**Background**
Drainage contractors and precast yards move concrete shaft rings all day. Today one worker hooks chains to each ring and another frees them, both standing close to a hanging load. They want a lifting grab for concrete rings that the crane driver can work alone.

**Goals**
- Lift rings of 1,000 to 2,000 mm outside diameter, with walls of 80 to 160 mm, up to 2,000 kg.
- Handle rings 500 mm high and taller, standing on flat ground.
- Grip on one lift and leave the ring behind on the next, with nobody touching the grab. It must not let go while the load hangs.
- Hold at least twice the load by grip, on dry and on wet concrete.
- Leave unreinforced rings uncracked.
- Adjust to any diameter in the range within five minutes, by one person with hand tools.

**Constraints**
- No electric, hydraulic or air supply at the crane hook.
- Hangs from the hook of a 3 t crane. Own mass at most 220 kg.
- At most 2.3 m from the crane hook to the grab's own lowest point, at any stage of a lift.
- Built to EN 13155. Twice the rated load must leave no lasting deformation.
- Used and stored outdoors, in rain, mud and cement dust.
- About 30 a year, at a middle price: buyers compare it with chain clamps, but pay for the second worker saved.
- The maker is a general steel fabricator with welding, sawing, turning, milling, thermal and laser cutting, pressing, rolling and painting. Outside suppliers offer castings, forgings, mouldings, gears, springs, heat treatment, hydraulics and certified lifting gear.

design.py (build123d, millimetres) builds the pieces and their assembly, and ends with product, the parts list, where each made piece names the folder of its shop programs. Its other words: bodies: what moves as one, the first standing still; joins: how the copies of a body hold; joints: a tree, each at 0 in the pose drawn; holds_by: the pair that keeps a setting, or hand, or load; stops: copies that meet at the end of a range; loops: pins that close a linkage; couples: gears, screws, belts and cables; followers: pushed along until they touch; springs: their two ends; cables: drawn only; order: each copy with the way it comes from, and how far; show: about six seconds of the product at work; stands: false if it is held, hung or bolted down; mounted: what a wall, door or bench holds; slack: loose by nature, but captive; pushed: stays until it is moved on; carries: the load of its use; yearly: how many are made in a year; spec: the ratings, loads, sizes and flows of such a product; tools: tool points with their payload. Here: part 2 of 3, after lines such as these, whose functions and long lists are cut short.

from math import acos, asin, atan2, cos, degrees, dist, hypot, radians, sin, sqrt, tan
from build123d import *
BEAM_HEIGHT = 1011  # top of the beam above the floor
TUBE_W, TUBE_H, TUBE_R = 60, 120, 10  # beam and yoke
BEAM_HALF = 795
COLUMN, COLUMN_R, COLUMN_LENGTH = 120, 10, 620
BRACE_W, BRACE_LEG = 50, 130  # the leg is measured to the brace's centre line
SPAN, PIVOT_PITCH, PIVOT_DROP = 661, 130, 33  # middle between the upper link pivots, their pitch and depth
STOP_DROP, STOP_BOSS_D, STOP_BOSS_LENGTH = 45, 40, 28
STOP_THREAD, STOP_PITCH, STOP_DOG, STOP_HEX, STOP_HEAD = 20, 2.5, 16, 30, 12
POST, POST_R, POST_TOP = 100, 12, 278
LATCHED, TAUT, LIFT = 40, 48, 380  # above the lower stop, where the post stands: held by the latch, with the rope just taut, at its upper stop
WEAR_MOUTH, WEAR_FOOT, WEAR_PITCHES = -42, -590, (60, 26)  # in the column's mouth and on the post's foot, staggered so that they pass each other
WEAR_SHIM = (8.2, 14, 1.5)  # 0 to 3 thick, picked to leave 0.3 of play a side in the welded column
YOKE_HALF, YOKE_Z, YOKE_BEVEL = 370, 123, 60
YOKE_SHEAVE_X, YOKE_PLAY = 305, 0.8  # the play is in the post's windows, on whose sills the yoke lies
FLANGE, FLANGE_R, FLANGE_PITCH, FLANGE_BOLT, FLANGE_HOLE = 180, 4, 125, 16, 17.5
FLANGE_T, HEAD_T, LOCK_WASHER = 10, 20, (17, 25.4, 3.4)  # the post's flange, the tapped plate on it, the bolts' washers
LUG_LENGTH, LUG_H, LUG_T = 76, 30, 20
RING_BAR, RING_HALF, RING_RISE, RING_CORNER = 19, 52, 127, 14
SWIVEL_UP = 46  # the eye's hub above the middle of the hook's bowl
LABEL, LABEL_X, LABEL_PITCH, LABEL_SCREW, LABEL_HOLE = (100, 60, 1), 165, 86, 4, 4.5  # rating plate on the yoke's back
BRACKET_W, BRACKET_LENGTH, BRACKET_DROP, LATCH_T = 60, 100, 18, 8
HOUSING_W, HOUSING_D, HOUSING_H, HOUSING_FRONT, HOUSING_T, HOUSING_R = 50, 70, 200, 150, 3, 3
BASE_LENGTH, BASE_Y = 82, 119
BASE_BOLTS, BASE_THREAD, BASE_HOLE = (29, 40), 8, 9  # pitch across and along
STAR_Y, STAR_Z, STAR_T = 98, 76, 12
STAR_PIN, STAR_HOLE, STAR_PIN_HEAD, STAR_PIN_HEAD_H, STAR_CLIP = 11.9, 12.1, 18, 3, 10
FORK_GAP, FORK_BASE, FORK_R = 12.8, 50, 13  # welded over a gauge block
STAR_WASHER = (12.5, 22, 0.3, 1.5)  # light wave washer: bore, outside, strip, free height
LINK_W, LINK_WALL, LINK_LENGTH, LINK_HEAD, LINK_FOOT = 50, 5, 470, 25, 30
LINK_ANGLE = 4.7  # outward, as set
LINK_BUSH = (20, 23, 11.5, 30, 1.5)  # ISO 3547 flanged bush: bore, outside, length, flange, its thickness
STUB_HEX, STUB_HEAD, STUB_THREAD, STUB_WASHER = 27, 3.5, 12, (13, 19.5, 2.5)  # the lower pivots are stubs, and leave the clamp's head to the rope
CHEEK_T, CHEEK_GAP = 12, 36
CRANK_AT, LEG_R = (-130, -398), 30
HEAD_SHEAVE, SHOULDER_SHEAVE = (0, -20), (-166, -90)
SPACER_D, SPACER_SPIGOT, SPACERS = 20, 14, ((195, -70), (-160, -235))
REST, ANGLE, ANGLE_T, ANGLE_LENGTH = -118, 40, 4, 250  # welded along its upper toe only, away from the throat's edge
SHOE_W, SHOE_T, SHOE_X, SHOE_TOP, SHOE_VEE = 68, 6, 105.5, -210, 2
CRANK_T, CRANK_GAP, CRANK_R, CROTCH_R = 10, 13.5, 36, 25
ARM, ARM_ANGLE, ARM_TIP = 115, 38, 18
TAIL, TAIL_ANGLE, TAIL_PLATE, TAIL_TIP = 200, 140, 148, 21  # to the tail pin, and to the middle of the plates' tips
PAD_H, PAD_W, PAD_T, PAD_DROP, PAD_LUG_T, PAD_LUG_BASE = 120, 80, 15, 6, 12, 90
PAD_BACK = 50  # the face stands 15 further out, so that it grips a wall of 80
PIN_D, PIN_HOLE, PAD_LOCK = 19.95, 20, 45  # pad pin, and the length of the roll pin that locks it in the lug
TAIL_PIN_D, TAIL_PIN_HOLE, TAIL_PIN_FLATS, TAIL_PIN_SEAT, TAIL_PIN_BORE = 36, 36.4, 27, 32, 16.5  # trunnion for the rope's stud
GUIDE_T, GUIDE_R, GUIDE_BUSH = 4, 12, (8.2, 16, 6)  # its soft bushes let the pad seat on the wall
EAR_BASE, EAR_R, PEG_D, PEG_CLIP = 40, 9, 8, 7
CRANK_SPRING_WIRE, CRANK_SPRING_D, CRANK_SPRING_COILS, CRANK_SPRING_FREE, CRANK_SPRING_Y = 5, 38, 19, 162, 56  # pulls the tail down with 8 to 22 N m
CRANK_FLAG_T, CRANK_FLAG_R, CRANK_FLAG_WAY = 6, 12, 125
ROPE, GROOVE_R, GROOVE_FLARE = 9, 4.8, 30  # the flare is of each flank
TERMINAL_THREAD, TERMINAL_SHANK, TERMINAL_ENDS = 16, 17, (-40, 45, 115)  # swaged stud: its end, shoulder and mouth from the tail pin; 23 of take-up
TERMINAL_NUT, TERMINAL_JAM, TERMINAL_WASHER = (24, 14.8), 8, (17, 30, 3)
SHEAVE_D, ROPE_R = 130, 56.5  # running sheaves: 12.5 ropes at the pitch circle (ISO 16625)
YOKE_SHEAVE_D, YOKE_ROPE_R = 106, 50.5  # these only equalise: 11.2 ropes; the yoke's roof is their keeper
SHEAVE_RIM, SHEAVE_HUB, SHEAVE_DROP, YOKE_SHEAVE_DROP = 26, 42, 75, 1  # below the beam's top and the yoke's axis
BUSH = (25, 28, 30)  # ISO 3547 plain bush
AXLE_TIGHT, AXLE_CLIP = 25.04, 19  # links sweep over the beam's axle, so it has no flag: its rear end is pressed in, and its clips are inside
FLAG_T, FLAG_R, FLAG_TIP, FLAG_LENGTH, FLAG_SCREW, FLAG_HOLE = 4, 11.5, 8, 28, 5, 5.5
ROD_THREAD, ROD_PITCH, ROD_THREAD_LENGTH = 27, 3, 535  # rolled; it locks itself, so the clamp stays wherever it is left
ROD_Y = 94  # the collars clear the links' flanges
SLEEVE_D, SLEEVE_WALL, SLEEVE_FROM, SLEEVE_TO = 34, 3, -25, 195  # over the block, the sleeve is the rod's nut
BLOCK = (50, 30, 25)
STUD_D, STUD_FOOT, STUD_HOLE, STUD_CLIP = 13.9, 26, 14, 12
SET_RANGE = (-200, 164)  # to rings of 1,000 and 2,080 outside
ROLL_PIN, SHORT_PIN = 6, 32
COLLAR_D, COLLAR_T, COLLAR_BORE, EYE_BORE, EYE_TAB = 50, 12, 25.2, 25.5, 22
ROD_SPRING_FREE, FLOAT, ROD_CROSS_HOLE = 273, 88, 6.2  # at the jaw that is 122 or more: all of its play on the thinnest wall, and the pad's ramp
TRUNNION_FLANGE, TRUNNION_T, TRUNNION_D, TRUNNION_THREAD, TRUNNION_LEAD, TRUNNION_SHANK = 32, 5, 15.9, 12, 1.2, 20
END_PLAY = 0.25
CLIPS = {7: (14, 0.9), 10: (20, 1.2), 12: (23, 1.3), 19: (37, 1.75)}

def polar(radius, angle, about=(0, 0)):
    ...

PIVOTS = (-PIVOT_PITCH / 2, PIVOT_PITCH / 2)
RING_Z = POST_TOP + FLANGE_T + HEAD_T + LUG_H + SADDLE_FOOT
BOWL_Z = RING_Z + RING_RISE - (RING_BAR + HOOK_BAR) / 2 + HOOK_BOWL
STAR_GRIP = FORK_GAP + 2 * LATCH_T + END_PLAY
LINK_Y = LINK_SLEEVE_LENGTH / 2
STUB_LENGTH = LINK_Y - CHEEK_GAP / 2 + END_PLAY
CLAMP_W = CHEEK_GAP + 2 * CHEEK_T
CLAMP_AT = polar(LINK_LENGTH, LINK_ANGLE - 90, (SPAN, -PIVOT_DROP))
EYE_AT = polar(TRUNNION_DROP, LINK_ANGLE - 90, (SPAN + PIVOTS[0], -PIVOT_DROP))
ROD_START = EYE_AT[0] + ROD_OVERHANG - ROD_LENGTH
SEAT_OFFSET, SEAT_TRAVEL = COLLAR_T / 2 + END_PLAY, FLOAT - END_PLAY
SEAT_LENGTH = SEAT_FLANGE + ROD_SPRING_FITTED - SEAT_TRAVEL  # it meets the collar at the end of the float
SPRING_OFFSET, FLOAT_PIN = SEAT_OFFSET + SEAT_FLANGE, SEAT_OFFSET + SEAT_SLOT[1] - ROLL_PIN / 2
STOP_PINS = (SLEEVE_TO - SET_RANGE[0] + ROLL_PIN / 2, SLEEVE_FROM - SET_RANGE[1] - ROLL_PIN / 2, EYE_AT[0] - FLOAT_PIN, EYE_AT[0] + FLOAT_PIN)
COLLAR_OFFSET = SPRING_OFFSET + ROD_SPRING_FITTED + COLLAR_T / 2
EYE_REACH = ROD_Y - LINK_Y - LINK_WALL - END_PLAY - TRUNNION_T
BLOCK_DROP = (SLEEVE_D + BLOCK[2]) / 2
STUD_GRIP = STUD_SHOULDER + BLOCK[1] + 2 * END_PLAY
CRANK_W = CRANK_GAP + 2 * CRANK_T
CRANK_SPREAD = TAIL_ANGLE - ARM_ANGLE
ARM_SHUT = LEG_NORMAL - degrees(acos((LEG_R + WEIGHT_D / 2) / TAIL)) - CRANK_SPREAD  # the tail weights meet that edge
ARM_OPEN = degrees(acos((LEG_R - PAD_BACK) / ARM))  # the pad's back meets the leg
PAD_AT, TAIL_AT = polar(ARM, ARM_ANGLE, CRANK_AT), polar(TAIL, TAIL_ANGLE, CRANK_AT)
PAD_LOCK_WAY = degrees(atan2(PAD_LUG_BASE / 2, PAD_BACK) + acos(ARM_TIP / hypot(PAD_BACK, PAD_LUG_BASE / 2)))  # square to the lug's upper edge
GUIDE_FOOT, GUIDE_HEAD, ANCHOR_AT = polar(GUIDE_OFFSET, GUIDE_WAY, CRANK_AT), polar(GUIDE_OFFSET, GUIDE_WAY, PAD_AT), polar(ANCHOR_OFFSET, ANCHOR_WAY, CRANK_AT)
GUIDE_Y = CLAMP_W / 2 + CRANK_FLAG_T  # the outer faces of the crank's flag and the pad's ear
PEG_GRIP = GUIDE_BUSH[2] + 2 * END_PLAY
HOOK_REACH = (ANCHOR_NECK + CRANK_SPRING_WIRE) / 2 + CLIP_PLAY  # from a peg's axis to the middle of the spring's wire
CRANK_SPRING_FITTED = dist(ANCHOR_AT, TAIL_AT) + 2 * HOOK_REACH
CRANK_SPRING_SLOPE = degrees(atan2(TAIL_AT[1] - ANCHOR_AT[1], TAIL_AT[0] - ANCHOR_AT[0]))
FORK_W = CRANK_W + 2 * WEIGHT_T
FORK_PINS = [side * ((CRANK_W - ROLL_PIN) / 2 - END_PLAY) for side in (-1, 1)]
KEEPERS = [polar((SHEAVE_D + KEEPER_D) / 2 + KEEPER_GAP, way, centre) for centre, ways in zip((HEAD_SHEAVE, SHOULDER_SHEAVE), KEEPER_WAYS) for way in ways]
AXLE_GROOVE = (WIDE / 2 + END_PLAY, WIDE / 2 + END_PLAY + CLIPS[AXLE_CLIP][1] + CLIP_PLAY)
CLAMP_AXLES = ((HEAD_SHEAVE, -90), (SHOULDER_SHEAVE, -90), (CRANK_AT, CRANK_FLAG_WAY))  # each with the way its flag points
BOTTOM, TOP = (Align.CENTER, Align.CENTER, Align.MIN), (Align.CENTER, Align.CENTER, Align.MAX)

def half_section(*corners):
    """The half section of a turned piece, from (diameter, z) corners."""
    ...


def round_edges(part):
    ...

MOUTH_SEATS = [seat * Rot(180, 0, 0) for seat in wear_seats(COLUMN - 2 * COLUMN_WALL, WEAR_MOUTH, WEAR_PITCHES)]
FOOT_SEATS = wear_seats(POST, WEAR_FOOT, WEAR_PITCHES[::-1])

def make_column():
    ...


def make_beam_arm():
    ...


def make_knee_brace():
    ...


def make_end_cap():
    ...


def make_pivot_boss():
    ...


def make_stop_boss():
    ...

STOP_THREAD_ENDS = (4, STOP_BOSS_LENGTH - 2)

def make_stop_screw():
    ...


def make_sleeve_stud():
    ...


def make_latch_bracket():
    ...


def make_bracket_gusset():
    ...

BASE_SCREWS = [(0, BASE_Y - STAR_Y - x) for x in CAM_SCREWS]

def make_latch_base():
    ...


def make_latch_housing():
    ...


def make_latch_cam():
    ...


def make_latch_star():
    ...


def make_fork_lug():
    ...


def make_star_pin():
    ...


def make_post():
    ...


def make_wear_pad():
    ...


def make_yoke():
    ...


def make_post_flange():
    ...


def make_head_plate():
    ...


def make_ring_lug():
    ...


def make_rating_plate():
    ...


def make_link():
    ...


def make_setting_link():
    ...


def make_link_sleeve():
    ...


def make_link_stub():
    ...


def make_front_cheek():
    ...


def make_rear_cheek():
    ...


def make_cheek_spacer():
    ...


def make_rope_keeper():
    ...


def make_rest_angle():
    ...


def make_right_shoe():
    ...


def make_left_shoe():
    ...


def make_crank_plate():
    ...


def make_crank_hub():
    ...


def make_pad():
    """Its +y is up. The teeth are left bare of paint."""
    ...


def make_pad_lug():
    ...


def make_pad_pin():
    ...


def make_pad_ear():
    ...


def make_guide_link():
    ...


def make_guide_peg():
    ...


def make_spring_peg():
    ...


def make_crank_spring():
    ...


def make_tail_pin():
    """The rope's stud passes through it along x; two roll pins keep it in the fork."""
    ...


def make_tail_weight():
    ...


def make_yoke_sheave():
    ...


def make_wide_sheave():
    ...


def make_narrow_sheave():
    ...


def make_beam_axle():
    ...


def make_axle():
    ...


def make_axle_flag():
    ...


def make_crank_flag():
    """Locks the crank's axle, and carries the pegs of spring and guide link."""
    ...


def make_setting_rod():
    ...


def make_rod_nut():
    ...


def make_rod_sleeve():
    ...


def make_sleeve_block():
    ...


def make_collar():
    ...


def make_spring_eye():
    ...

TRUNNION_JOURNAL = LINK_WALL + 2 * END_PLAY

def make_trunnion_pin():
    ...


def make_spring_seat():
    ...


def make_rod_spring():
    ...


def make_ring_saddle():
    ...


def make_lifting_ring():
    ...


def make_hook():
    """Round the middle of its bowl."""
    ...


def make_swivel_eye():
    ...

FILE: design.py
def make_rope_stud():
    """Along z, from the tail pin's axis."""
    end, shoulder, mouth = TERMINAL_ENDS
    with BuildPart() as stud:
        revolve(half_section((0, end), (TERMINAL_THREAD, end), (TERMINAL_THREAD, shoulder), (TERMINAL_SHANK, shoulder), (TERMINAL_SHANK, mouth), (0, mouth)), Axis.Z)
        with Locations((0, 0, mouth)):
            Hole(ROPE / 2, mouth - shoulder - ROPE)
    return stud.part


def make_link_bush():
    bore, outside, length, flange, thick = LINK_BUSH
    with BuildPart() as bush:
        Cylinder(outside / 2, length - thick, align=TOP)
        Cylinder(flange / 2, thick, align=BOTTOM)
        Hole(bore / 2)
    return bush.part


def washer(bore, outside, thick):
    with BuildPart() as ring:
        Cylinder(outside / 2, thick, align=BOTTOM)
        Hole(bore / 2)
    return ring.part


def hex_bolt(thread, length, flats, head):
    with BuildPart() as bolt:
        with BuildSketch():
            RegularPolygon(flats / 2, 6, major_radius=False)
        extrude(amount=head)
        Cylinder(thread / 2, length, align=TOP)
    return bolt.part


def hex_nut(thread, flats, high):
    with BuildPart() as nut:
        with BuildSketch():
            RegularPolygon(flats / 2, 6, major_radius=False)
        extrude(amount=high)
        Hole(thread / 2)
    return nut.part


def lock_nut(thread, flats, high, overall):
    with BuildPart() as nut:
        with BuildSketch():
            RegularPolygon(flats / 2, 6, major_radius=False)
        extrude(amount=high)
        Cylinder(flats / 2 - 0.6, overall, align=BOTTOM)
        Hole(thread / 2)
    return nut.part


def socket_screw(thread, length, head, high, key):
    with BuildPart() as screw:
        Cylinder(thread / 2, length, align=TOP)
        if high:
            Cylinder(head / 2, high, align=BOTTOM)
        elif head:
            Cone(thread / 2, head / 2, (head - thread) / 2, align=TOP)
        with BuildSketch(Plane.XY.offset(high)):
            RegularPolygon(key / 2, 6, major_radius=False)
        extrude(amount=-key / 1.5, mode=Mode.SUBTRACT)
    return screw.part


def roll_pin(diameter, length):
    with BuildPart() as pin:
        Cylinder(diameter / 2, length)
        chamfer(round_edges(pin), 0.6)
        Hole(0.3 * diameter)
        Box(0.5, diameter, length, align=(Align.CENTER, Align.MIN, Align.CENTER), mode=Mode.SUBTRACT)
    return pin.part


def e_clip(groove):
    outside, thick = CLIPS[groove]
    with BuildPart() as clip:
        with BuildSketch():
            Circle(outside / 2)
            Circle(groove / 2, mode=Mode.SUBTRACT)
            Rectangle(outside, 0.88 * groove, align=(Align.MIN, Align.CENTER), mode=Mode.SUBTRACT)
        extrude(amount=thick)
    return clip.part


# ================================================================ places
FRAME = Pos(0, 0, BEAM_HEIGHT)
SIDES = (FRAME, FRAME * Rot(0, 0, 180))  # the left half is the right half turned round
HANDS = (1, -1)
TO_FRONT, TO_REAR, TO_RIGHT, DOWN = Rot(90, 0, 0), Rot(-90, 0, 0), Rot(0, 90, 0), Rot(180, 0, 0)  # where a piece's +z points
ACROSS = Plane((0, 0, 0), x_dir=(0, -1, 0), z_dir=(-1, 0, 0)).location  # a plate across the beam, its +x to the front


def at(place, y=0.0):
    return Pos(place[0], y, place[1])


def in_clamp(place):
    return CLAMP_AT[0] + place[0], CLAMP_AT[1] + place[1]


def point(hand, place, y=0.0):
    """A place of the right half, on that hand's side; y stays to the rear."""
    return [hand * place[0], y, BEAM_HEIGHT + place[1]]


def to_rear(hand, place, y=0.0, way=0):
    """On that hand's side, with +z to the rear and +x along way."""
    return Pos(*point(hand, place, y)) * Rot(0, -way if hand > 0 else way - 180, 0) * TO_REAR


def behind(hand, place, y, thick, way=0):
    """A flat piece from y to y + thick; on the left it is turned over."""
    return SIDES[hand < 0] * at(place, y + thick if hand > 0 else -y) * Rot(0, -way, 0) * TO_FRONT


UPPER_PIVOTS = [(SPAN + x, -PIVOT_DROP) for x in PIVOTS]
LOWER_PIVOTS = [in_clamp((x, 0)) for x in PIVOTS]
YOKE_SHEAVE, BEAM_SHEAVE = (YOKE_SHEAVE_X, YOKE_Z - YOKE_SHEAVE_DROP), (SPAN, -SHEAVE_DROP)
AXLES = [(YOKE_SHEAVE, 180), *[(in_clamp(place), way) for place, way in CLAMP_AXLES]]  # those with a flag
SHEAVE_PLACES = [YOKE_SHEAVE, BEAM_SHEAVE, in_clamp(HEAD_SHEAVE), in_clamp(SHOULDER_SHEAVE)]
STUD_AT = (0, EYE_AT[1] - BLOCK_DROP)


def rope_fall(slope):
    """At this slope of the pad arm: the rope's heading from the shoulder sheave to the tail pin, and its length from the sheave's top."""
    x, z = (a - b for a, b in zip(polar(TAIL, slope + CRANK_SPREAD, CRANK_AT), SHOULDER_SHEAVE))
    heading = degrees(atan2(z, x) + asin(ROPE_R / hypot(x, z)))
    return heading, sqrt(x**2 + z**2 - ROPE_R**2) + ROPE_R * radians(180 + heading)


FALL = rope_fall(ARM_ANGLE)[0]
CROSSING = degrees(atan2(SHOULDER_SHEAVE[1] - HEAD_SHEAVE[1], SHOULDER_SHEAVE[0] - HEAD_SHEAVE[0]) - asin(2 * ROPE_R / dist(HEAD_SHEAVE, SHOULDER_SHEAVE)))  # the rope's heading between them
RUN, RISE = BEAM_SHEAVE[0] - YOKE_SHEAVE[0], YOKE_SHEAVE[1] - BEAM_SHEAVE[1]
ROPE_LENGTH = round(2 * (YOKE_SHEAVE_X + hypot(RUN, RISE + TAUT) - (ROPE_R - YOKE_ROPE_R) * atan2(RISE + TAUT, RUN) + dist(*SHEAVE_PLACES[1:3]) + ROPE_R * radians(-180 - 2 * CROSSING)
                         + sqrt(dist(HEAD_SHEAVE, SHOULDER_SHEAVE) ** 2 - 4 * ROPE_R**2) + rope_fall(ARM_OPEN)[1] - TERMINAL_ENDS[0]))  # over the studs' ends
TIP_REACH, NUT_CORNER = TAIL - TAIL_PLATE, (TAIL_PIN_FLATS / 2 + TERMINAL_WASHER[2] + TERMINAL_NUT[1], TERMINAL_NUT[0] / 2)
SHANK_TO_TAIL = degrees(asin((TAIL_TIP + sqrt(TERMINAL_SHANK**2 - CRANK_GAP**2) / 2) / TIP_REACH))  # the stud's shank meets the plates' tips
NUT_TO_TAIL = degrees(atan2(*NUT_CORNER[::-1]) + acos((TIP_REACH**2 + hypot(*NUT_CORNER) ** 2 - TAIL_TIP**2) / (2 * TIP_REACH * hypot(*NUT_CORNER))))  # its nut does
TERMINAL_RANGE = (TAIL_ANGLE - FALL + SHANK_TO_TAIL - 360, TAIL_ANGLE - FALL - NUT_TO_TAIL - 180)

if __name__ == "__main__":
    clamps = [side * at(CLAMP_AT) for side in SIDES]
    cranks = [clamp * at(CRANK_AT) * Rot(0, -ARM_ANGLE, 0) for clamp in clamps]
    pads = [clamp * at(PAD_AT) for clamp in clamps]
    tails = [clamp * at(TAIL_AT) for clamp in clamps]
    terminals = [tail * Rot(0, 270 - FALL, 0) * Rot(0, 0, 90) for tail in tails]
    pegs = [to_rear(hand, in_clamp(place), GUIDE_Y) for hand in HANDS for place in (GUIDE_FOOT, GUIDE_HEAD)]
    hung = [[side * at(pivot) * Rot(0, -LINK_ANGLE, 0) for pivot in UPPER_PIVOTS] for side in SIDES]
    link_pivots = [Pos(*point(hand, place)) for hand in HANDS for place in UPPER_PIVOTS]
    stubs = [side * at(pivot) * turn for side in SIDES for pivot in LOWER_PIVOTS for turn in (TO_REAR, TO_FRONT)]
    flags = [[to_rear(hand, place, TUBE_W / 2, way) for place, way in AXLES] for hand in HANDS]
    rods = [side * Pos(0, ROD_Y, EYE_AT[1]) for side in SIDES]
    eyes = [rod * Pos(EYE_AT[0], 0, 0) for rod in rods]
    trunnions = [eye * Pos(0, -EYE_REACH - TRUNNION_T, 0) * TO_FRONT for eye in eyes]
    studs = [side * at(STUD_AT, COLUMN / 2) * TO_REAR for side in SIDES]
    star, latch = FRAME * Pos(0, -STAR_Y, STAR_Z), FRAME * Pos(0, -BASE_Y, -BRACKET_DROP)
    star_pin = star * Pos(-FORK_GAP / 2 - LATCH_T, 0, 0) * TO_RIGHT
    flange_seats = [FRAME * Pos(0, 0, POST_TOP) * place * DOWN for place in GridLocations(FLANGE_PITCH, FLANGE_PITCH, 2, 2)]
    label = FRAME * Pos(LABEL_X, TUBE_W / 2, YOKE_Z) * TO_REAR

    beam_arm, knee_brace, end_cap, pivot_boss, sleeve_stud = make_beam_arm(), make_knee_brace(), make_end_cap(), make_pivot_boss(), make_sleeve_stud()
    wear_pad, fork_lug, link, setting_link, link_sleeve, link_stub = make_wear_pad(), make_fork_lug(), make_link(), make_setting_link(), make_link_sleeve(), make_link_stub()
    front_cheek, rear_cheek, cheek_spacer, rope_keeper, rest_angle = make_front_cheek(), make_rear_cheek(), make_cheek_spacer(), make_rope_keeper(), make_rest_angle()
    right_shoe, left_shoe = make_right_shoe(), make_left_shoe()
    crank_plate, crank_hub, pad, pad_lug, pad_pin, pad_ear = make_crank_plate(), make_crank_hub(), make_pad(), make_pad_lug(), make_pad_pin(), make_pad_ear()
    tail_pin, tail_weight, rope_stud = make_tail_pin(), make_tail_weight(), make_rope_stud()
    guide_link, guide_peg, spring_peg, crank_spring, crank_flag = make_guide_link(), make_guide_peg(), make_spring_peg(), make_crank_spring(), make_crank_flag()
    yoke_sheave, wide_sheave, narrow_sheave, axle, beam_axle, axle_flag = make_yoke_sheave(), make_wide_sheave(), make_narrow_sheave(), make_axle(), make_beam_axle(), make_axle_flag()
    setting_rod, rod_nut, rod_sleeve, sleeve_block, collar = make_setting_rod(), make_rod_nut(), make_rod_sleeve(), make_sleeve_block(), make_collar()
    spring_eye, trunnion_pin, spring_seat, rod_spring = make_spring_eye(), make_trunnion_pin(), make_spring_seat(), make_rod_spring()
    link_bush, bush, guide_bush, wear_shim = make_link_bush(), washer(*BUSH), washer(*GUIDE_BUSH), washer(*WEAR_SHIM)
    lock_washer, plain_washer, stub_washer, rope_washer = washer(*LOCK_WASHER), washer(13, 24, 2.5), washer(*STUB_WASHER), washer(*TERMINAL_WASHER)
    flange_bolt, link_bolt, stub_screw = hex_bolt(FLANGE_BOLT, 30, 24, 10), hex_bolt(12, 100, 18, 7.5), hex_bolt(STUB_THREAD, 25, 18, 7.5)
    flag_screw, crank_screw = hex_bolt(FLAG_SCREW, 10, 8, 3.5), hex_bolt(FLAG_SCREW, 16, 8, 3.5)
    nut, rope_nut, jam_nut = lock_nut(12, 18, 10.8, 14.4), hex_nut(TERMINAL_THREAD, *TERMINAL_NUT), hex_nut(TERMINAL_THREAD, TERMINAL_NUT[0], TERMINAL_JAM)
    base_screw, cam_screw, label_screw = socket_screw(8, 16, 13, 8, 6), socket_screw(6, 20, 13.44, 0, 4), socket_screw(4, 6, 7.6, 2.2, 2.5)
    lock_pin, cross_pin, stop_pin = roll_pin(ROLL_PIN, PAD_LOCK), roll_pin(ROLL_PIN, COLLAR_D), roll_pin(ROLL_PIN, SHORT_PIN)
    stud_clip, peg_clip, axle_clip = e_clip(STUD_CLIP), e_clip(PEG_CLIP), e_clip(AXLE_CLIP)

    assembly = Compound(children=[
        FRAME * make_column(),  # Column-1
        *[side * Pos(COLUMN / 2, 0, -TUBE_H / 2) * beam_arm for side in SIDES],  # Beam arm
        *[side * Pos((COLUMN + BRACE_LEG) / 2, 0, -TUBE_H - BRACE_LEG / 2) * Rot(0, -45, 0) * knee_brace for side in SIDES],  # Knee brace
        *[side * Pos(BEAM_HALF, 0, -TUBE_H / 2) * ACROSS * end_cap for side in SIDES],  # End cap
        *[side * at(pivot) * turn * Pos(0, 0, TUBE_W / 2) * pivot_boss for side in SIDES for pivot in UPPER_PIVOTS for turn in (TO_REAR, TO_FRONT)],  # Pivot boss
        *[stud * sleeve_stud for stud in studs],  # Sleeve stud
        FRAME * Pos(0, COLUMN / 2 + STOP_BOSS_LENGTH, -STOP_DROP) * TO_REAR * make_stop_boss(),  # Stop boss-1
        FRAME * Pos(0, COLUMN / 2 + STOP_BOSS_LENGTH, -STOP_DROP) * TO_FRONT * make_stop_screw(),  # Stop screw-1
        latch * Pos(0, 0, -LATCH_T) * make_latch_bracket(),  # Latch bracket-1
        FRAME * Pos(LATCH_T / 2, -COLUMN / 2, -BRACKET_DROP - LATCH_T) * ACROSS * make_bracket_gusset(),  # Bracket gusset-1
        latch * make_latch_base(),  # Latch base-1
        latch * Pos(0, BASE_Y - HOUSING_FRONT, LATCH_T + HOUSING_H / 2) * TO_REAR * make_latch_housing(),  # Latch housing-1
        star * Pos(STAR_T / 2, 0, 0) * ACROSS * make_latch_cam(),  # Latch cam-1
        *[latch * Pos(x, y, 0) * DOWN * cam_screw for x, y in BASE_SCREWS],  # Cam screw
        *[latch * Pos(0, 0, -LATCH_T) * place * DOWN * base_screw for place in GridLocations(*BASE_BOLTS, 2, 2)],  # Base screw
        FRAME * make_post(),  # Post-1
        *[FRAME * seat * wear_shim for seat in FOOT_SEATS + MOUTH_SEATS],  # Wear shim
        *[FRAME * seat * Pos(0, 0, WEAR_SHIM[2]) * wear_pad for seat in FOOT_SEATS + MOUTH_SEATS],  # Wear pad
        FRAME * Pos(0, 0, YOKE_Z) * make_yoke(),  # Yoke-1
        label * make_rating_plate(),  # Rating plate-1
        *[label * Pos(hand * LABEL_PITCH / 2, 0, LABEL[2]) * label_screw for hand in HANDS],  # Plate screw
        FRAME * Pos(0, 0, POST_TOP) * make_post_flange(),  # Post flange-1
        FRAME * Pos(0, 0, POST_TOP + FLANGE_T) * make_head_plate(),  # Head plate-1
        *[seat * lock_washer for seat in flange_seats],  # Flange washer
        *[seat * Pos(0, 0, LOCK_WASHER[2]) * flange_bolt for seat in flange_seats],  # Flange bolt
        FRAME * Pos(LUG_T / 2, 0, POST_TOP + FLANGE_T + HEAD_T) * ACROSS * make_ring_lug(),  # Ring lug-1
        FRAME * Pos(0, 0, RING_Z) * make_ring_saddle(),  # Ring saddle-1
        FRAME * Pos(0, 0, RING_Z) * make_lifting_ring(),  # Lifting ring-1
        FRAME * Pos(0, 0, BOWL_Z) * make_hook(),  # Hook-1
        FRAME * Pos(0, 0, BOWL_Z + SWIVEL_UP) * make_swivel_eye(),  # Swivel eye-1
        *[star * Pos(x, 0, 0) * Rot(0, 0, 180) * ACROSS * fork_lug for x in (FORK_GAP / 2, -FORK_GAP / 2 - LATCH_T)],  # Fork lug
        star * Pos(STAR_T - FORK_GAP / 2, 0, 0) * ACROSS * Rot(0, 0, 90) * make_latch_star(),  # Latch star-1
        star * Pos(FORK_GAP / 2, 0, 0) * ACROSS * washer(*STAR_WASHER[:2], FORK_GAP - STAR_T),  # Star washer-1
        star_pin * make_star_pin(),  # Star pin-1
        star_pin * Pos(0, 0, STAR_GRIP) * e_clip(STAR_CLIP),  # Star clip-1
        *[inner * Pos(0, LINK_Y, 0) * setting_link for inner, outer in hung],  # Setting link
        *[place * Pos(0, LINK_Y, 0) * link for inner, outer in hung for place in (inner * Rot(0, 0, 180), outer, outer * Rot(0, 0, 180))],  # Link
        *[pivot * TO_REAR * link_sleeve for pivot in link_pivots],  # Link sleeve
        *[side * at(pivot) * turn * Pos(0, 0, TUBE_W / 2) * link_bush for side in SIDES for pivot in UPPER_PIVOTS + LOWER_PIVOTS for turn in (TO_REAR, TO_FRONT)],  # Link bush
        *[pivot * TO_FRONT * Pos(0, 0, LINK_Y + LINK_WALL) * link_bolt for pivot in link_pivots],  # Link bolt
        *[pivot * TO_REAR * Pos(0, 0, LINK_Y + LINK_WALL) * plain_washer for pivot in link_pivots],  # Link washer
        *[pivot * TO_REAR * Pos(0, 0, LINK_Y + LINK_WALL + 2.5) * nut for pivot in link_pivots],  # Link nut
        *[stub * Pos(0, 0, LINK_Y - STUB_LENGTH) * link_stub for stub in stubs],  # Link stub
        *[stub * Pos(0, 0, LINK_Y + LINK_WALL) * stub_washer for stub in stubs],  # Stub washer
        *[stub * Pos(0, 0, LINK_Y + LINK_WALL + STUB_WASHER[2]) * stub_screw for stub in stubs],  # Stub screw
        *[clamp * Pos(0, (CHEEK_T - hand * (CHEEK_GAP + CHEEK_T)) / 2, 0) * TO_FRONT * front_cheek for hand, clamp in zip(HANDS, clamps)],  # Front cheek
        *[clamp * Pos(0, (CHEEK_T + hand * (CHEEK_GAP + CHEEK_T)) / 2, 0) * TO_FRONT * rear_cheek for hand, clamp in zip(HANDS, clamps)],  # Rear cheek
        *[clamp * at(place) * TO_FRONT * cheek_spacer for clamp in clamps for place in SPACERS],  # Cheek spacer
        *[clamp * at(place) * TO_FRONT * rope_keeper for clamp in clamps for place in KEEPERS],  # Rope keeper
        *[Pos(*point(hand, in_clamp((0, REST)))) * Rot(0, 0, turn) * Pos(0, CHEEK_GAP / 2 + CHEEK_T, 0) * rest_angle for hand in HANDS for turn in (180, 0)],  # Rest angle
        *[clamp * at((SHOE_X, SHOE_TOP)) * Rot(0, 0, SHOE_VEE) * TO_RIGHT * right_shoe for clamp in clamps],  # Right shoe
        *[clamp * at((SHOE_X, SHOE_TOP)) * Rot(0, 0, -SHOE_VEE) * TO_RIGHT * left_shoe for clamp in clamps],  # Left shoe
        *[crank * Pos(0, y, 0) * TO_FRONT * crank_plate for crank in cranks for y in (CRANK_W / 2, -CRANK_GAP / 2)],  # Crank plate
        *[crank * TO_FRONT * crank_hub for crank in cranks],  # Crank hub
        *[tail * Rot(0, -TAIL_ANGLE, 0) * Pos(0, y, 0) * TO_FRONT * tail_weight for tail in tails for y in (FORK_W / 2, -CRANK_W / 2)],  # Tail weight
        *[place * Pos(PAD_BACK, 0, -PAD_DROP) * Rot(90, 0, 0) * TO_RIGHT * pad for place in pads],  # Pad
        *[place * Pos(0, PAD_LUG_T / 2, 0) * TO_FRONT * pad_lug for place in pads],  # Pad lug
        *[place * Rot(0, -PAD_LOCK_WAY, 0) * TO_FRONT * pad_pin for place in pads],  # Pad pin
        *[place * Rot(0, 90 - PAD_LOCK_WAY, 0) * Pos(0, 0, ARM_TIP - PAD_LOCK / 2) * lock_pin for place in pads],  # Lock pin
        *[behind(hand, in_clamp(GUIDE_HEAD), GUIDE_Y - GUIDE_T, GUIDE_T) * pad_ear for hand in HANDS],  # Pad ear
        *[peg * guide_peg for peg in pegs],  # Guide peg
        *[peg * Pos(0, 0, END_PLAY) * guide_bush for peg in pegs],  # Guide bush
        *[to_rear(hand, in_clamp(GUIDE_FOOT), GUIDE_Y + (PEG_GRIP - GUIDE_T) / 2, ARM_ANGLE) * Pos(ARM / 2, 0, 0) * guide_link for hand in HANDS],  # Guide link
        *[peg * Pos(0, 0, PEG_GRIP) * peg_clip for peg in pegs],  # Peg clip
        *[to_rear(hand, in_clamp(TAIL_AT), way=FALL) * tail_pin for hand in HANDS],  # Tail pin
        *[to_rear(hand, in_clamp(TAIL_AT), y, FALL) * TO_FRONT * cross_pin for hand in HANDS for y in FORK_PINS],  # Fork pin
        *[terminal * rope_stud for terminal in terminals],  # Rope stud
        *[terminal * Pos(0, 0, TAIL_PIN_FLATS / 2) * jam_nut for terminal in terminals],  # Jam nut
        *[terminal * DOWN * Pos(0, 0, TAIL_PIN_FLATS / 2) * rope_washer for terminal in terminals],  # Rope washer
        *[terminal * DOWN * Pos(0, 0, TAIL_PIN_FLATS / 2 + TERMINAL_WASHER[2]) * rope_nut for terminal in terminals],  # Rope nut
        *[to_rear(hand, in_clamp(ANCHOR_AT)) * spring_peg for hand in HANDS],  # Spring peg
        *[to_rear(hand, in_clamp(ANCHOR_AT), CRANK_SPRING_Y, CRANK_SPRING_SLOPE) * Pos(-HOOK_REACH, 0, 0) * TO_RIGHT * Rot(0, 0, 90) * crank_spring for hand in HANDS],  # Crank spring
        *[side * at(YOKE_SHEAVE) * TO_FRONT * yoke_sheave for side in SIDES],  # Yoke sheave
        *[side * at(BEAM_SHEAVE) * TO_FRONT * wide_sheave for side in SIDES],  # Wide sheave
        *[side * at(place) * TO_FRONT * narrow_sheave for side in SIDES for place in SHEAVE_PLACES[2:]],  # Narrow sheave
        *[side * at(place, BUSH[2] / 2) * TO_FRONT * bush for side in SIDES for place in (*SHEAVE_PLACES, in_clamp(CRANK_AT))],  # Bush
        *[to_rear(hand, BEAM_SHEAVE) * beam_axle for hand in HANDS],  # Beam axle
        *[side * at(BEAM_SHEAVE) * Rot(0, -90, 0) * turn * Pos(0, 0, AXLE_GROOVE[0]) * axle_clip for side in SIDES for turn in (TO_REAR, TO_FRONT)],  # Axle clip
        *[flag * axle for half in flags for flag in half],  # Axle
        *[flag * axle_flag for half in flags for flag in half[:-1]],  # Axle flag
        *[flag * Pos(FLAG_LENGTH, 0, FLAG_T) * flag_screw for half in flags for flag in half[:-1]],  # Flag screw
        *[behind(hand, in_clamp(CRANK_AT), CLAMP_W / 2, CRANK_FLAG_T) * crank_flag for hand in HANDS],  # Crank flag
        *[half[-1] * Pos(FLAG_LENGTH, 0, CRANK_FLAG_T) * crank_screw for half in flags],  # Crank screw
        *[rod * Pos(ROD_START, 0, 0) * setting_rod for rod in rods],  # Setting rod
        *[rod * Pos(SLEEVE_FROM, 0, 0) * TO_RIGHT * rod_nut for rod in rods],  # Rod nut
        *[rod * rod_sleeve for rod in rods],  # Rod sleeve
        *[rod * Pos(0, 0, -BLOCK_DROP) * sleeve_block for rod in rods],  # Sleeve block
        *[stud * Pos(0, 0, STUD_GRIP) * Rot(0, 0, 90) * stud_clip for stud in studs],  # Stud clip
        *[eye * Pos(x, 0, 0) * TO_RIGHT * collar for eye in eyes for x in (-COLLAR_OFFSET, COLLAR_OFFSET)],  # Collar
        *[eye * TO_RIGHT * spring_eye for eye in eyes],  # Spring eye
        *[rod * Pos(x, 0, 0) * stop_pin for rod in rods for x in STOP_PINS],  # Stop pin
        *[eye * Pos(x, 0, 0) * cross_pin for eye in eyes for x in (-COLLAR_OFFSET, COLLAR_OFFSET)],  # Cross pin
        *[eye * Rot(0, turn, 0) * Pos(0, 0, SEAT_OFFSET) * spring_seat for eye in eyes for turn in (-90, 90)],  # Spring seat
        *[eye * Rot(0, turn, 0) * Pos(0, 0, SPRING_OFFSET) * rod_spring for eye in eyes for turn in (-90, 90)],  # Rod spring
        *[trunnion * trunnion_pin for trunnion in trunnions],  # Trunnion pin
        *[trunnion * Pos(0, 0, TRUNNION_JOURNAL) * plain_washer for trunnion in trunnions],  # Trunnion washer
        *[trunnion * Pos(0, 0, TRUNNION_JOURNAL + 2.5) * nut for trunnion in trunnions],  # Trunnion nut
    ])


# ================================================================ product
S355, C45, CRMO, WEAR = "structural steel S355", "steel C45", "alloy steel 42CrMo4", "wear steel 450 HB"  # the 42CrMo4 bar is bought quenched and tempered
SPRING_STEEL, ACETAL, ALUMINIUM, S690 = "spring steel", "acetal (POM)", "aluminium 5052-H32", "high-strength steel S690QL"
YELLOW, BLACK, RED, ZINC = "#a3a012 paint", "black paint", "#a8161a paint", "zinc steel"
MADE = {
    (S355, YELLOW): ["Column", "Beam arm", "Knee brace", "End cap", "Pivot boss", "Sleeve stud", "Stop boss", "Latch bracket", "Bracket gusset", "Latch base", "Latch housing", "Yoke",
                     "Post flange", "Head plate", "Ring lug", "Cheek spacer", "Rope keeper", "Rest angle", "Axle flag", "Crank flag", "Spring peg"],
    (S690, YELLOW): ["Front cheek", "Rear cheek"],
    (S690, BLACK): ["Crank plate"],
    (S355, BLACK): ["Post", "Fork lug", "Link", "Setting link", "Crank hub", "Tail weight", "Sleeve block", "Pad lug", "Pad ear", "Guide link", "Guide peg"],
    (S355, ZINC): ["Setting rod", "Rod nut", "Rod sleeve", "Collar", "Spring eye", "Trunnion pin", "Spring seat"],
    (C45, BLACK): ["Yoke sheave", "Wide sheave", "Narrow sheave"],
    (CRMO, ZINC): ["Stop screw", "Star pin", "Link sleeve", "Link stub", "Pad pin", "Latch star"],
    (WEAR, ZINC): ["Latch cam"],
    (WEAR, YELLOW): ["Right shoe", "Left shoe"],  # their gripping faces are left bare
    (CRMO, YELLOW): ["Axle", "Beam axle"],
    (CRMO, BLACK): ["Tail pin"],
    (WEAR, BLACK): ["Pad"],
    (SPRING_STEEL, "#c9b98c paint"): ["Rod spring"],
    (SPRING_STEEL, BLACK): ["Crank spring"],
    (ACETAL, "black plastic"): ["Wear pad"],
    (ALUMINIUM, "aluminium"): ["Rating plate"],
}

STANDARD = {  # screws that have no locknut or lock washer are set with threadlocker
    "Cam screw": "ISO10642 M6x20", "Base screw": "ISO4762 M8x16", "Plate screw": "ISO7380 M4x6", "Flange bolt": "ISO4017 M16x30", "Link bolt": "ISO4017 M12x100",
    "Link washer": "ISO7089 M12", "Link nut": "ISO7040 M12", "Stub screw": "ISO4017 M12x25", "Trunnion washer": "ISO7089 M12", "Trunnion nut": "ISO7040 M12",
    "Flag screw": "ISO4017 M5x10", "Crank screw": "ISO4017 M5x16", "Rope nut": "ISO4032 M16", "Jam nut": "ISO4035 M16", "Rope washer": "ISO7089 M16",
    "Star clip": "DIN6799 10", "Stud clip": "DIN6799 12", "Peg clip": "DIN6799 7",
}
RING_UNIT, HOOK_UNIT = "weld-on lifting ring, grade 8, 3.15 t", "swivel hook, grade 8, 3.15 t"
ROPE_UNIT = f"swaged M16 stud of a prestretched {ROPE} mm wire rope, compacted, grade 2160, 80 kN, {ROPE_LENGTH} long over both studs"
ROLL_PINS = {"Lock pin": (ROLL_PIN, PAD_LOCK, 6), "Cross pin": (ROLL_PIN, COLLAR_D, 7), "Fork pin": (ROLL_PIN, COLLAR_D, 7), "Stop pin": (ROLL_PIN, SHORT_PIN, 4.5)}
pieces = {
    **{name: {"folder": name.lower().replace(" ", "_"), "material": material, "finish": finish} for (material, finish), names in MADE.items() for name in names},
    **{name: {"bought": size} for name, size in STANDARD.items()},
    "Ring saddle": {"bought": RING_UNIT, "material": S355, "finish": BLACK, "grams": 620},
    "Lifting ring": {"bought": RING_UNIT, "material": CRMO, "finish": RED, "grams": 900},
    "Hook": {"bought": HOOK_UNIT, "material": CRMO, "finish": BLACK, "grams": 650},
    "Swivel eye": {"bought": HOOK_UNIT, "material": CRMO, "finish": RED, "grams": 530},
    "Link bush": {"bought": "flanged PTFE-lined bronze bush ISO 3547, 20 x 23 x 11.5", "material": "phosphor bronze", "finish": "bronze", "grams": 13},
    "Bush": {"bought": "PTFE-lined bronze bush ISO 3547, 25 x 28 x 30", "material": "phosphor bronze", "finish": "bronze", "grams": 33},
    **{name: {"bought": f"slotted spring pin (roll pin) ISO 8752, {d} x {length}", "material": SPRING_STEEL, "finish": ZINC, "grams": grams} for name, (d, length, grams) in ROLL_PINS.items()},
    "Guide bush": {"bought": "polyurethane bush 8 x 16 x 6, 80 Shore A", "material": "TPU", "finish": "black rubber", "grams": 1},
    "Rope stud": {"bought": ROPE_UNIT, "material": C45, "finish": ZINC, "grams": 230,
                  "threads": [{"male": True, "d": TERMINAL_THREAD, "pitch": 2, "from": [0, 0, TERMINAL_ENDS[0]], "to": [0, 0, TERMINAL_ENDS[1]]}]},
    "Flange washer": {"bought": "wedge-locking washer pair M16", "material": C45, "finish": ZINC, "grams": 7},
    "Stub washer": {"bought": "wedge-locking washer pair M12", "material": C45, "finish": ZINC, "grams": 3},
    "Wear shim": {"bought": "shim washer pack DIN 988, 8 x 14", "material": "stainless steel 304", "finish": "stainless steel", "grams": 1},
    "Star washer": {"bought": "wave washer for bearings, {} x {} x {}, {} high when free".format(*STAR_WASHER), "material": "stainless spring steel 301", "finish": "stainless steel",
                    "grams": 1, "flexible": True},
    "Axle clip": {"bought": f"E-clip DIN 6799, size {AXLE_CLIP}", "material": SPRING_STEEL, "finish": "blackened steel", "grams": 8},
}
pieces["Flange bolt"]["finish"] = "blackened steel"
pieces["Stop boss"]["threads"] = [{"male": False, "d": STOP_THREAD, "pitch": STOP_PITCH, "from": [0, 0, 0], "to": [0, 0, -STOP_BOSS_LENGTH]}]
pieces["Setting rod"]["threads"] = [{"male": True, "d": ROD_THREAD, "pitch": ROD_PITCH, "from": [0, 0, 0], "to": [ROD_THREAD_LENGTH, 0, 0]}]
pieces["Rod nut"]["threads"] = [{"male": False, "d": ROD_THREAD, "pitch": ROD_PITCH, "from": [0, 0, 0], "to": [0, 0, BLOCK[0]]}]
pieces["Stop screw"]["threads"] = [{"male": True, "d": STOP_THREAD, "pitch": STOP_PITCH, "from": [0, 0, STOP_THREAD_ENDS[0]], "to": [0, 0, STOP_THREAD_ENDS[1]]}]


def put(names, way=None, travel=None):
    step = {"put": [names] if isinstance(names, str) else list(names)}
    return {**step, "from": list(way), "travel": travel} if way else step


def group(name, *steps):
    return {"group": name, "steps": list(steps)}


def numbered(name, count):
    return [f"{name}-{k}" for k in range(1, count + 1)]


UP, BELOW, FRONT, REAR, RIGHT, LEFT = (0, 0, 1), (0, 0, -1), (0, -1, 0), (0, 1, 0), (1, 0, 0), (-1, 0, 0)


class Half:
    """The copies, joints and assembly of one clamp with its links, sheaves and rod."""

    def __init__(self, hand):
        self.hand, self.name = hand, "right" if hand > 0 else "left"
        self.out, self.inward = (RIGHT, LEFT)[::hand]
        self.rod_side, self.far_side = (REAR, FRONT)[::hand]
        self.axis = [0, -hand, 0]  # a positive turn swings a link outward and opens a crank
        self.shoes = [self.one("Left shoe"), self.one("Right shoe")][::hand]  # front, rear

    def all(self, name, count):
        return numbered(name, 2 * count)[count * (self.hand < 0):][:count]

    def one(self, name):
        return self.all(name, 1)[0]

    def axle(self, k):
        """Axle, flag and screw: in the yoke, the clamp's head, its shoulder, and the crank."""
        flags, screws = self.all("Axle flag", 3) + [self.one("Crank flag")], self.all("Flag screw", 3) + [self.one("Crank screw")]
        return [self.all("Axle", 4)[k], flags[k], screws[k]]

    def sheave(self, k):
        return [[self.one("Yoke sheave"), self.one("Wide sheave"), *self.all("Narrow sheave", 2)][k], self.all("Bush", 5)[k]]

    def pivots(self, k):
        return [*[self.all(name, 2)[k] for name in ("Link sleeve", "Link bolt", "Link washer", "Link nut")],
                *[copy for name in ("Link stub", "Stub washer", "Stub screw") for copy in self.all(name, 4)[2 * k:2 * k + 2]]]

    def bodies(self):
        one, every, links, pegs, clips = self.one, self.all, self.all("Link", 3), self.all("Guide peg", 2), self.all("Peg clip", 2)
        parts = {
            "inner link": [one("Setting link"), links[0], *self.pivots(0)],
            "outer link": [*links[1:], *self.pivots(1)],
            "clamp": [one("Front cheek"), one("Rear cheek"), *every("Cheek spacer", len(SPACERS)), *every("Rope keeper", len(KEEPERS)), *every("Rest angle", 2), *self.shoes,
                      *every("Link bush", 8)[4:], *self.axle(1), *self.axle(2), *self.axle(3), pegs[0], clips[0], one("Spring peg"), one("Crank spring")],
            "crank": [*every("Crank plate", 2), one("Crank hub"), every("Bush", 5)[4], *every("Tail weight", 2)],
            "terminal": [one("Tail pin"), *every("Fork pin", 2), one("Rope stud"), one("Jam nut"), one("Rope washer"), one("Rope nut")],
            "pad": [one("Pad"), one("Pad lug"), one("Pad pin"), one("Lock pin"), one("Pad ear"), pegs[1], clips[1]],
            "guide": [one("Guide link"), *every("Guide bush", 2)],
            "sleeve": [one("Rod nut"), one("Rod sleeve"), one("Sleeve block")],
            "rod": [one("Setting rod"), *every("Collar", 2), *every("Cross pin", 2), *every("Stop pin", 4)],
            "eye": [one("Spring eye"), one("Trunnion pin"), one("Trunnion washer"), one("Trunnion nut"), *every("Rod spring", 2)],
            **{name: [seat] for name, seat in zip(SEATS, every("Spring seat", 2))},
            **{f"{name} sheave": self.sheave(k) for k, name in enumerate(SHEAVES)},
        }
        return {f"{self.name} {name}": copies for name, copies in parts.items()}

    def joins(self):
        """All welds are MAG."""
        one, every, cheeks = self.one, self.all, [self.one("Front cheek"), self.one("Rear cheek")]
        welds = [(one("Beam arm"), "Column-1"), (one("Knee brace"), "Column-1"), (one("Knee brace"), one("Beam arm")), (one("End cap"), one("Beam arm")), (one("Sleeve stud"), "Column-1"),
                 *[(boss, one("Beam arm")) for boss in every("Pivot boss", 4)], (one("Fork lug"), "Post-1"),
                 *[(bar, plate) for bar in every("Cheek spacer", len(SPACERS)) + every("Rope keeper", len(KEEPERS)) for plate in cheeks],
                 *zip(every("Rest angle", 2), cheeks), *zip(self.shoes, cheeks), self.shoes,
                 *[(plate, one("Crank hub")) for plate in every("Crank plate", 2)], *zip(every("Tail weight", 2), every("Crank plate", 2)),
                 (one("Pad lug"), one("Pad")), (one("Pad ear"), one("Pad")), *[self.axle(k)[:2] for k in range(4)],
                 *zip(every("Guide peg", 2), (one("Crank flag"), one("Pad ear"))), (one("Spring peg"), one("Crank flag")),
                 (one("Sleeve block"), one("Rod nut")), (one("Rod sleeve"), one("Rod nut")), (one("Trunnion pin"), one("Spring eye"))]
        presses = [*zip(every("Link bush", 8), every("Pivot boss", 4) + cheeks[::-self.hand] * 2), *[self.sheave(k)[::-1] for k in range(4)], (every("Bush", 5)[4], one("Crank hub")),
                   (one("Lock pin"), one("Pad lug")), (one("Lock pin"), one("Pad pin")), *[(soft, one("Guide link")) for soft in every("Guide bush", 2)],
                   *[(pin, one("Setting rod")) for pin in every("Stop pin", 4)], *zip(every("Cross pin", 2), every("Collar", 2)),
                   *[(pin, one("Tail pin")) for pin in every("Fork pin", 2)], (one("Beam axle"), one("Beam arm"))]
        return [[*pair, "weld"] for pair in welds] + [[*pair, "press"] for pair in presses] + [[clip, one("Beam axle"), "snap"] for clip in every("Axle clip", 2)]

    def joint(self, name, kind, on, moves, place, y=0.0, axis=None, **more):
        on = on if on in ("frame", "post") else f"{self.name} {on}"
        return {"name": f"{self.name} {name}", "type": kind, "on": on, "moves": f"{self.name} {moves}", "at": point(self.hand, place, self.hand * y), "axis": list(axis or self.axis), **more}

    def joints(self):
        side = self.name
        return [  # setting lifts the clamp on its links: 500 N along the rod at the most, and 4 N m on the key
            self.joint("setting", "turn-slide", "sleeve", "rod", (0, EYE_AT[1]), ROD_Y, self.out, range={"slide": list(SET_RANGE)}, after={f"{side} float.slide": 0}),
            self.joint("float", "turn-slide", "rod", "eye", EYE_AT, ROD_Y, self.out, range={"slide": [-FLOAT, FLOAT]}, after={f"{side} setting.slide": 0}, holds_by="load"),
            *[self.joint(name, "slide", "rod", name, (EYE_AT[0] + way * SEAT_OFFSET, EYE_AT[1]), ROD_Y, axis, range=[0, SEAT_TRAVEL])
              for name, way, axis in zip(SEATS, (-1, 1), (self.inward, self.out))],
            self.joint("sleeve", "hinge", "frame", "sleeve", STUD_AT, ROD_Y),
            self.joint("inner link", "hinge", "frame", "inner link", UPPER_PIVOTS[0]),
            self.joint("outer link", "hinge", "frame", "outer link", UPPER_PIVOTS[1]),
            self.joint("clamp", "hinge", "inner link", "clamp", LOWER_PIVOTS[0]),
            self.joint("crank", "hinge", "clamp", "crank", in_clamp(CRANK_AT), range=[ARM_SHUT - ARM_ANGLE, ARM_OPEN - ARM_ANGLE], after={f"{side} terminal": trailed(ARM_SHUT)}, holds_by="load"),
            self.joint("terminal", "hinge", "crank", "terminal", in_clamp(TAIL_AT), range=list(TERMINAL_RANGE), holds_by="load"),
            self.joint("pad", "hinge", "crank", "pad", in_clamp(PAD_AT)),
            self.joint("guide", "hinge", "clamp", "guide", in_clamp(GUIDE_FOOT), self.hand * (GUIDE_Y + PEG_GRIP / 2)),
            *[self.joint(f"{name} sheave", "hinge", on, f"{name} sheave", place) for name, on, place in zip(SHEAVES, ("post", "frame", "clamp", "clamp"), SHEAVE_PLACES)],
        ]

    def couples(self):
        """The rod is a lead screw in its nut: a key turns it, and its setting is counted in mm."""
        return [{"follows": f"{self.name} setting.turn", "drive": f"{self.name} setting.slide", "ratio": 360 / ROD_PITCH, "between": [self.one("Setting rod"), self.one("Rod nut")]}]

    def loops(self):
        return [{"between": [f"{self.name} outer link", f"{self.name} clamp"], "at": point(self.hand, LOWER_PIVOTS[1]), "axis": self.axis},
                {"between": [f"{self.name} guide", f"{self.name} pad"], "at": point(self.hand, in_clamp(GUIDE_HEAD), GUIDE_Y + PEG_GRIP / 2), "axis": self.axis},
                {"between": [f"{self.name} eye", f"{self.name} inner link"], "at": point(self.hand, EYE_AT, self.hand * (LINK_Y + LINK_WALL / 2)), "axis": self.axis}]

    def stops(self):
        one, pins, plate, seats, collars = self.one, self.all("Stop pin", 4), self.all("Crank plate", 2)[0], self.all("Spring seat", 2), self.all("Collar", 2)
        ends = [*[("setting.slide", end, pin, one(name)) for end, pin, name in zip(SET_RANGE, pins, ("Rod sleeve", "Rod nut"))],
                *[("float.slide", way * FLOAT, seat, one("Spring eye")) for way, seat in zip((-1, 1), seats)],
                *[(name, end, seat, stop) for end, stops in ((0, pins[2:]), (SEAT_TRAVEL, collars)) for name, seat, stop in zip(SEATS, seats, stops)],
                ("crank", ARM_SHUT - ARM_ANGLE, self.all("Tail weight", 2)[self.hand < 0], one("Rear cheek")), ("crank", ARM_OPEN - ARM_ANGLE, one("Pad"), one("Rear cheek")),
                *[("terminal", end, one(name), plate) for end, name in zip(TERMINAL_RANGE, ("Rope stud", "Rope nut"))]]
        return [{"joint": f"{self.name} {name}", "at": value, "between": pair} for name, value, *pair in ends]

    def followers(self):
        return [{"joint": f"{self.name} {name}", "between": [seat, self.one("Spring eye")], "toward": -1} for name, seat in zip(SEATS, self.all("Spring seat", 2))]

    def springs(self):
        side, hand, y = self.name, self.hand, self.hand * ROD_Y
        hooks = [point(hand, in_clamp(polar(along - HOOK_REACH, CRANK_SPRING_SLOPE, ANCHOR_AT)), CRANK_SPRING_Y) for along in (0, CRANK_SPRING_FITTED)]
        return [*[{"copy": copy, "from": [f"{side} {seat}", point(hand, (EYE_AT[0] + way * SPRING_OFFSET, EYE_AT[1]), y)],
                   "to": [f"{side} rod", point(hand, (EYE_AT[0] + way * (COLLAR_OFFSET - COLLAR_T / 2), EYE_AT[1]), y)]} for way, seat, copy in zip((-1, 1), SEATS, self.all("Rod spring", 2))],
                {"copy": self.one("Crank spring"), "from": [f"{side} clamp", hooks[0]], "to": [f"{side} terminal", hooks[1]]}]

    def rope(self):
        """From the yoke's sheave to the stud in the crank's tail: (body, place, heading)."""
        def wrap(body, k, turn, *headings):
            return [(body, polar(ROPE_R if k else YOKE_ROPE_R, heading - 90 * turn, SHEAVE_PLACES[k]), heading) for heading in headings]

        clamp, down = f"{self.name} clamp", LINK_ANGLE - 90
        (_, crown, _), entry = wrap("post", 0, -1, 0)[0], wrap("frame", 1, -1, -42, down)
        way = [("post", crown, 0), ("post", (YOKE_HALF, crown[1] - 6), -10), ("frame", polar(-60, -42, entry[0][1]), -42), *entry,
               *wrap(clamp, 2, -1, down, -120, -160, CROSSING), *wrap(clamp, 3, 1, CROSSING, -165, -135, FALL),
               *[(f"{self.name} terminal", in_clamp(polar(-along, FALL, TAIL_AT)), FALL) for along in (TERMINAL_ENDS[2], TERMINAL_ENDS[1] + ROPE + 2)]]
        return [[body, point(self.hand, place), [self.hand * cos(radians(heading)), 0, sin(radians(heading))]] for body, place, heading in way]

    def way(self, angle, length=1):
        return [self.hand * length * cos(radians(angle)), 0, length * sin(radians(angle))]

    def fit_axle(self, k, *pegs):
        pin, flag, screw = self.axle(k)
        return [group(pin, put(pin), put(flag, REAR, 10), *[put(peg, REAR, 10) for peg in pegs]), put(f"@{pin}", REAR, 70), put(screw, REAR, 20)]

    def fit_sheave(self, k, way, travel):
        wheel, liner = self.sheave(k)
        return [group(wheel, put(wheel), put(liner, FRONT, 45)), put(f"@{wheel}", way, travel)]

    def weld_frame(self):
        one, bosses = self.one, self.all("Pivot boss", 4)
        return [put(one("Beam arm"), self.out, 20), put(one("Knee brace"), self.way(-45), 30), put(one("End cap"), self.out, 10), put(bosses[::2], self.rod_side, 15),
                put(bosses[1::2], self.far_side, 15), put(one("Sleeve stud"), self.rod_side, 10)]

    def from_both_sides(self, copies, travel):
        return [put(copies[::2], self.rod_side, travel), put(copies[1::2], self.far_side, travel)]

    def build_crank(self):
        one, every = self.one, self.all
        return group(f"{self.name} crank", put(one("Crank hub")), *self.from_both_sides(every("Crank plate", 2), 15), *self.from_both_sides(every("Tail weight", 2), 10),
                     put(every("Bush", 5)[4], FRONT, 40),
                     group(f"{self.name} pad", put(one("Pad")), put(one("Pad lug"), self.inward, 10), put(one("Pad ear"), self.inward, 10), put(every("Guide peg", 2)[1], REAR, 10)),
                     put(f"@{self.name} pad", self.out, 50), put(one("Pad pin"), FRONT, 40), put(one("Lock pin"), self.way(PAD_LOCK_WAY), 55))

    def fit_guide(self):
        link = self.one("Guide link")
        return [group(link, put(link), put(self.all("Guide bush", 2), REAR, 10)), put(f"@{link}", REAR, 15), put(self.all("Peg clip", 2), self.inward, 15)]

    def pin_rope(self):
        # The studs come swaged on the rope, which is laid in before the sheaves
        one, stud, clear = self.one, self.one("Rope stud"), self.way(FALL, TERMINAL_ENDS[0] - TAIL_PIN_D / 2)
        return [put(one("Tail pin"), REAR, 70), put(self.all("Fork pin", 2), self.way(FALL - 90), 60),
                group(stud, put(stud), put(one("Jam nut"), self.way(FALL), 65)),
                {"put": [f"@{stud}"], "path": [clear, [a + b for a, b in zip(clear, self.way(FALL - 90, 70))]]},
                put(one("Rope washer"), self.way(FALL), 35), put(one("Rope nut"), self.way(FALL), 35), put(one("Crank spring"), REAR, 30)]

    def build_clamp(self):
        one, every, stubs = self.one, self.all, self.all("Link stub", 4)
        return group(f"{self.name} clamp", put(one("Rear cheek")), put(every("Cheek spacer", len(SPACERS)) + every("Rope keeper", len(KEEPERS)), FRONT, 20), put(one("Front cheek"), FRONT, 20),
                     *[put(half, self.inward, 60) for half in self.shoes], put(every("Rest angle", 2)[0], FRONT, 10), put(every("Rest angle", 2)[1], REAR, 10),
                     *self.from_both_sides(every("Link bush", 8)[4:], 20),
                     *[{"put": stubs[k::2], "path": [[0, y, 0], [0, y, 70]]} for k, y in enumerate(way * self.hand * STUB_LENGTH for way in (-1, 1))],
                     *self.fit_sheave(2, UP, 140), *self.fit_axle(1), *self.fit_sheave(3, self.way(240), 260), *self.fit_axle(2),
                     self.build_crank(), put(f"@{self.name} crank", BELOW, 320), *self.fit_axle(3, every("Guide peg", 2)[0], one("Spring peg")), *self.fit_guide())

    def build_rod(self):
        one, collars, pins, springs, stops = self.one, self.all("Collar", 2), self.all("Cross pin", 2), self.all("Rod spring", 2), self.all("Stop pin", 4)
        seats, slid_back = self.all("Spring seat", 2), {copy: [-self.hand * SEAT_LENGTH, 0, 0] for copy in (collars[0], springs[0])}
        return group(f"{self.name} rod", put(one("Setting rod")), put(collars[0], self.out, 445), put(springs[0], self.out, 425), put(seats[0], self.out, 338),
                     put(stops[2], UP, 35) | {"aside": slid_back}, put(pins[0], UP, 55),
                     group(f"{self.name} eye", put(one("Spring eye")), put(one("Trunnion pin"), self.far_side, 10)), put(f"@{self.name} eye", self.out, 232),
                     put(seats[1], self.out, 217), put(stops[3], UP, 35), put(springs[1], self.out, 217), put(collars[1], self.out, 20), put(pins[1], UP, 55),
                     group(f"{self.name} sleeve", put(one("Rod nut")), put(one("Rod sleeve"), self.out, 10), put(one("Sleeve block"), BELOW, 10)), put(f"@{self.name} sleeve", self.inward, 545),
                     put(stops[:2], UP, 35),
                     put(one("Setting link"), self.far_side, 45), put(one("Trunnion washer"), self.far_side, 25), put(one("Trunnion nut"), self.far_side, 25))

    def hang(self):
        one, every, links = self.one, self.all, self.all("Link", 3)
        return [*self.fit_sheave(1, BELOW, 120), put(one("Beam axle"), REAR, 70), put(every("Axle clip", 2), BELOW, 70),
                *self.from_both_sides(every("Link bush", 8)[:4], 20), put(every("Link sleeve", 2), FRONT, 70),
                self.build_rod(), put(f"@{self.name} rod", self.rod_side, 50), put(one("Stud clip"), UP, 20),
                put(links[1], self.rod_side, 0.5) | {"path": [[0, self.hand * 0.5, 0], [0, 0, 520]]}, put(links[::2], self.far_side, 20),
                *[put(every(name, 2), way, travel) for name, way, travel in (("Link bolt", FRONT, 105), ("Link washer", REAR, 35), ("Link nut", REAR, 35))],
                self.build_clamp(), put(f"@{self.name} clamp", BELOW, 90), *self.from_both_sides(every("Stub washer", 4), 35), *self.from_both_sides(every("Stub screw", 4), 35),
                *self.pin_rope()]


SHEAVES, SEATS = ("yoke", "beam", "head", "shoulder"), ("inner seat", "outer seat")
RATED_KG = 2000
HALVES = [Half(hand) for hand in HANDS]
right, left = HALVES


def gather(what):
    return [item for half in HALVES for item in what(half)]


def both(**values):
    return {f"{half.name} {joint}": value for half in HALVES for joint, value in values.items()}


def trailed(slope):
    """The tail pin's angle in its fork at this slope of the pad arm: the stud points along the rope."""
    return rope_fall(slope)[0] - FALL - (slope - ARM_ANGLE)


def hoisted(slope):
    """Lift, cranks and tail pins when the taut rope has drawn the pad arms down to this slope."""
    span = hypot(RUN, RISE + TAUT) + rope_fall(ARM_OPEN)[1] - rope_fall(slope)[1]
    return {"lift": sqrt(span**2 - RUN**2) - RISE, **both(crank=slope - ARM_ANGLE, terminal=trailed(slope))}


def fit_wear_pads(first, inside):
    """Shims and pads, side by side; those of the column's mouth go in from its inside."""
    def step(copies, way):
        return {"put": copies, "path": [[-8 * way[0], -8 * way[1], 0], [-8 * way[0], -8 * way[1], 60]]} if inside else put(copies, way, 10)

    return [step(numbered(name, 16)[first + 2 * k:][:2], way) for name in ("Wear shim", "Wear pad") for k, way in enumerate((REAR, LEFT, FRONT, RIGHT))]


def steady(seconds, move):
    return {"move": move, "seconds": seconds, "steady": True}


product = {
    "name": "Automatic two-clamp grab for concrete rings, 2,000 kg",
    "yearly": 30,
    "pieces": pieces,
    "bodies": {
        "frame": ["Column-1"],
        "post": ["Post-1", *numbered("Wear pad", 8), *numbered("Wear shim", 8), "Yoke-1", "Rating plate-1", *numbered("Plate screw", 2), "Post flange-1", "Head plate-1", *numbered("Flange bolt", 4),
                 *numbered("Flange washer", 4), "Ring lug-1", "Ring saddle-1", *numbered("Fork lug", 2), "Star washer-1", "Star pin-1", "Star clip-1", *gather(lambda half: half.axle(0))],
        "star": ["Latch star-1"], "ring": ["Lifting ring-1"], "hook": ["Hook-1"], "swivel eye": ["Swivel eye-1"],
        **right.bodies(), **left.bodies(),
    },
    "joins": [*[[a, b, "weld"] for a, b in (("Stop boss-1", "Column-1"), ("Latch bracket-1", "Column-1"), ("Bracket gusset-1", "Column-1"), ("Bracket gusset-1", "Latch bracket-1"),
                                            ("Latch housing-1", "Latch base-1"), ("Yoke-1", "Post-1"), ("Post flange-1", "Post-1"), ("Ring lug-1", "Head plate-1"), ("Ring saddle-1", "Ring lug-1"))],
              *[[wear, tube, "press"] for wear, tube in zip(numbered("Wear pad", 16), ["Post-1"] * 8 + ["Column-1"] * 8)], *gather(Half.joins)],
    "joints": [
        {"name": "lift", "type": "slide", "on": "frame", "moves": "post", "at": point(1, (0, WEAR_MOUTH)), "axis": [0, 0, 1], "range": [0, LIFT], "holds_by": "load"},
        {"name": "latch", "type": "hinge", "on": "post", "moves": "star", "at": point(1, (0, STAR_Z), -STAR_Y), "axis": [1, 0, 0], "holds_by": ["Star washer-1", "Latch star-1"]},
        {"name": "ring", "type": "hinge", "on": "post", "moves": "ring", "at": point(1, (0, RING_Z)), "axis": [0, 1, 0], "slack": True, "holds_by": "load"},
        # The hook lies loose in the ring like a chain's link, and swings every way
        {"name": "hook", "type": "hinge", "on": "ring", "moves": "hook", "at": point(1, (0, RING_Z + RING_RISE)), "axis": [0, 1, 0], "slack": True, "holds_by": "load"},
        {"name": "swivel", "type": "hinge", "on": "hook", "moves": "swivel eye", "at": point(1, (0, BOWL_Z + SWIVEL_UP)), "axis": [0, 0, 1]},
        *gather(Half.joints),
    ],
    "loops": gather(Half.loops),
    "couples": gather(Half.couples),
    "stops": [*[{"joint": "lift", "at": end, "between": ["Post-1", "Stop screw-1"]} for end in (0, LIFT)], *gather(Half.stops)],
    "followers": [{"joint": "latch", "between": ["Latch star-1", "Latch cam-1"], "pushed": True}, *gather(Half.followers)],
    "springs": gather(Half.springs),
    # No electrics: the hoist is the only drive. The one cable is the wire rope (ROPE_LENGTH; 80 kN, and 16 kN at most in work), which pulls both cranks shut once the lift has passed TAUT.
    "cables": [{"d": ROPE, "finish": ZINC, "through": [[body, place, [-v for v in way]] for body, place, way in reversed(left.rope())] + right.rope()}],
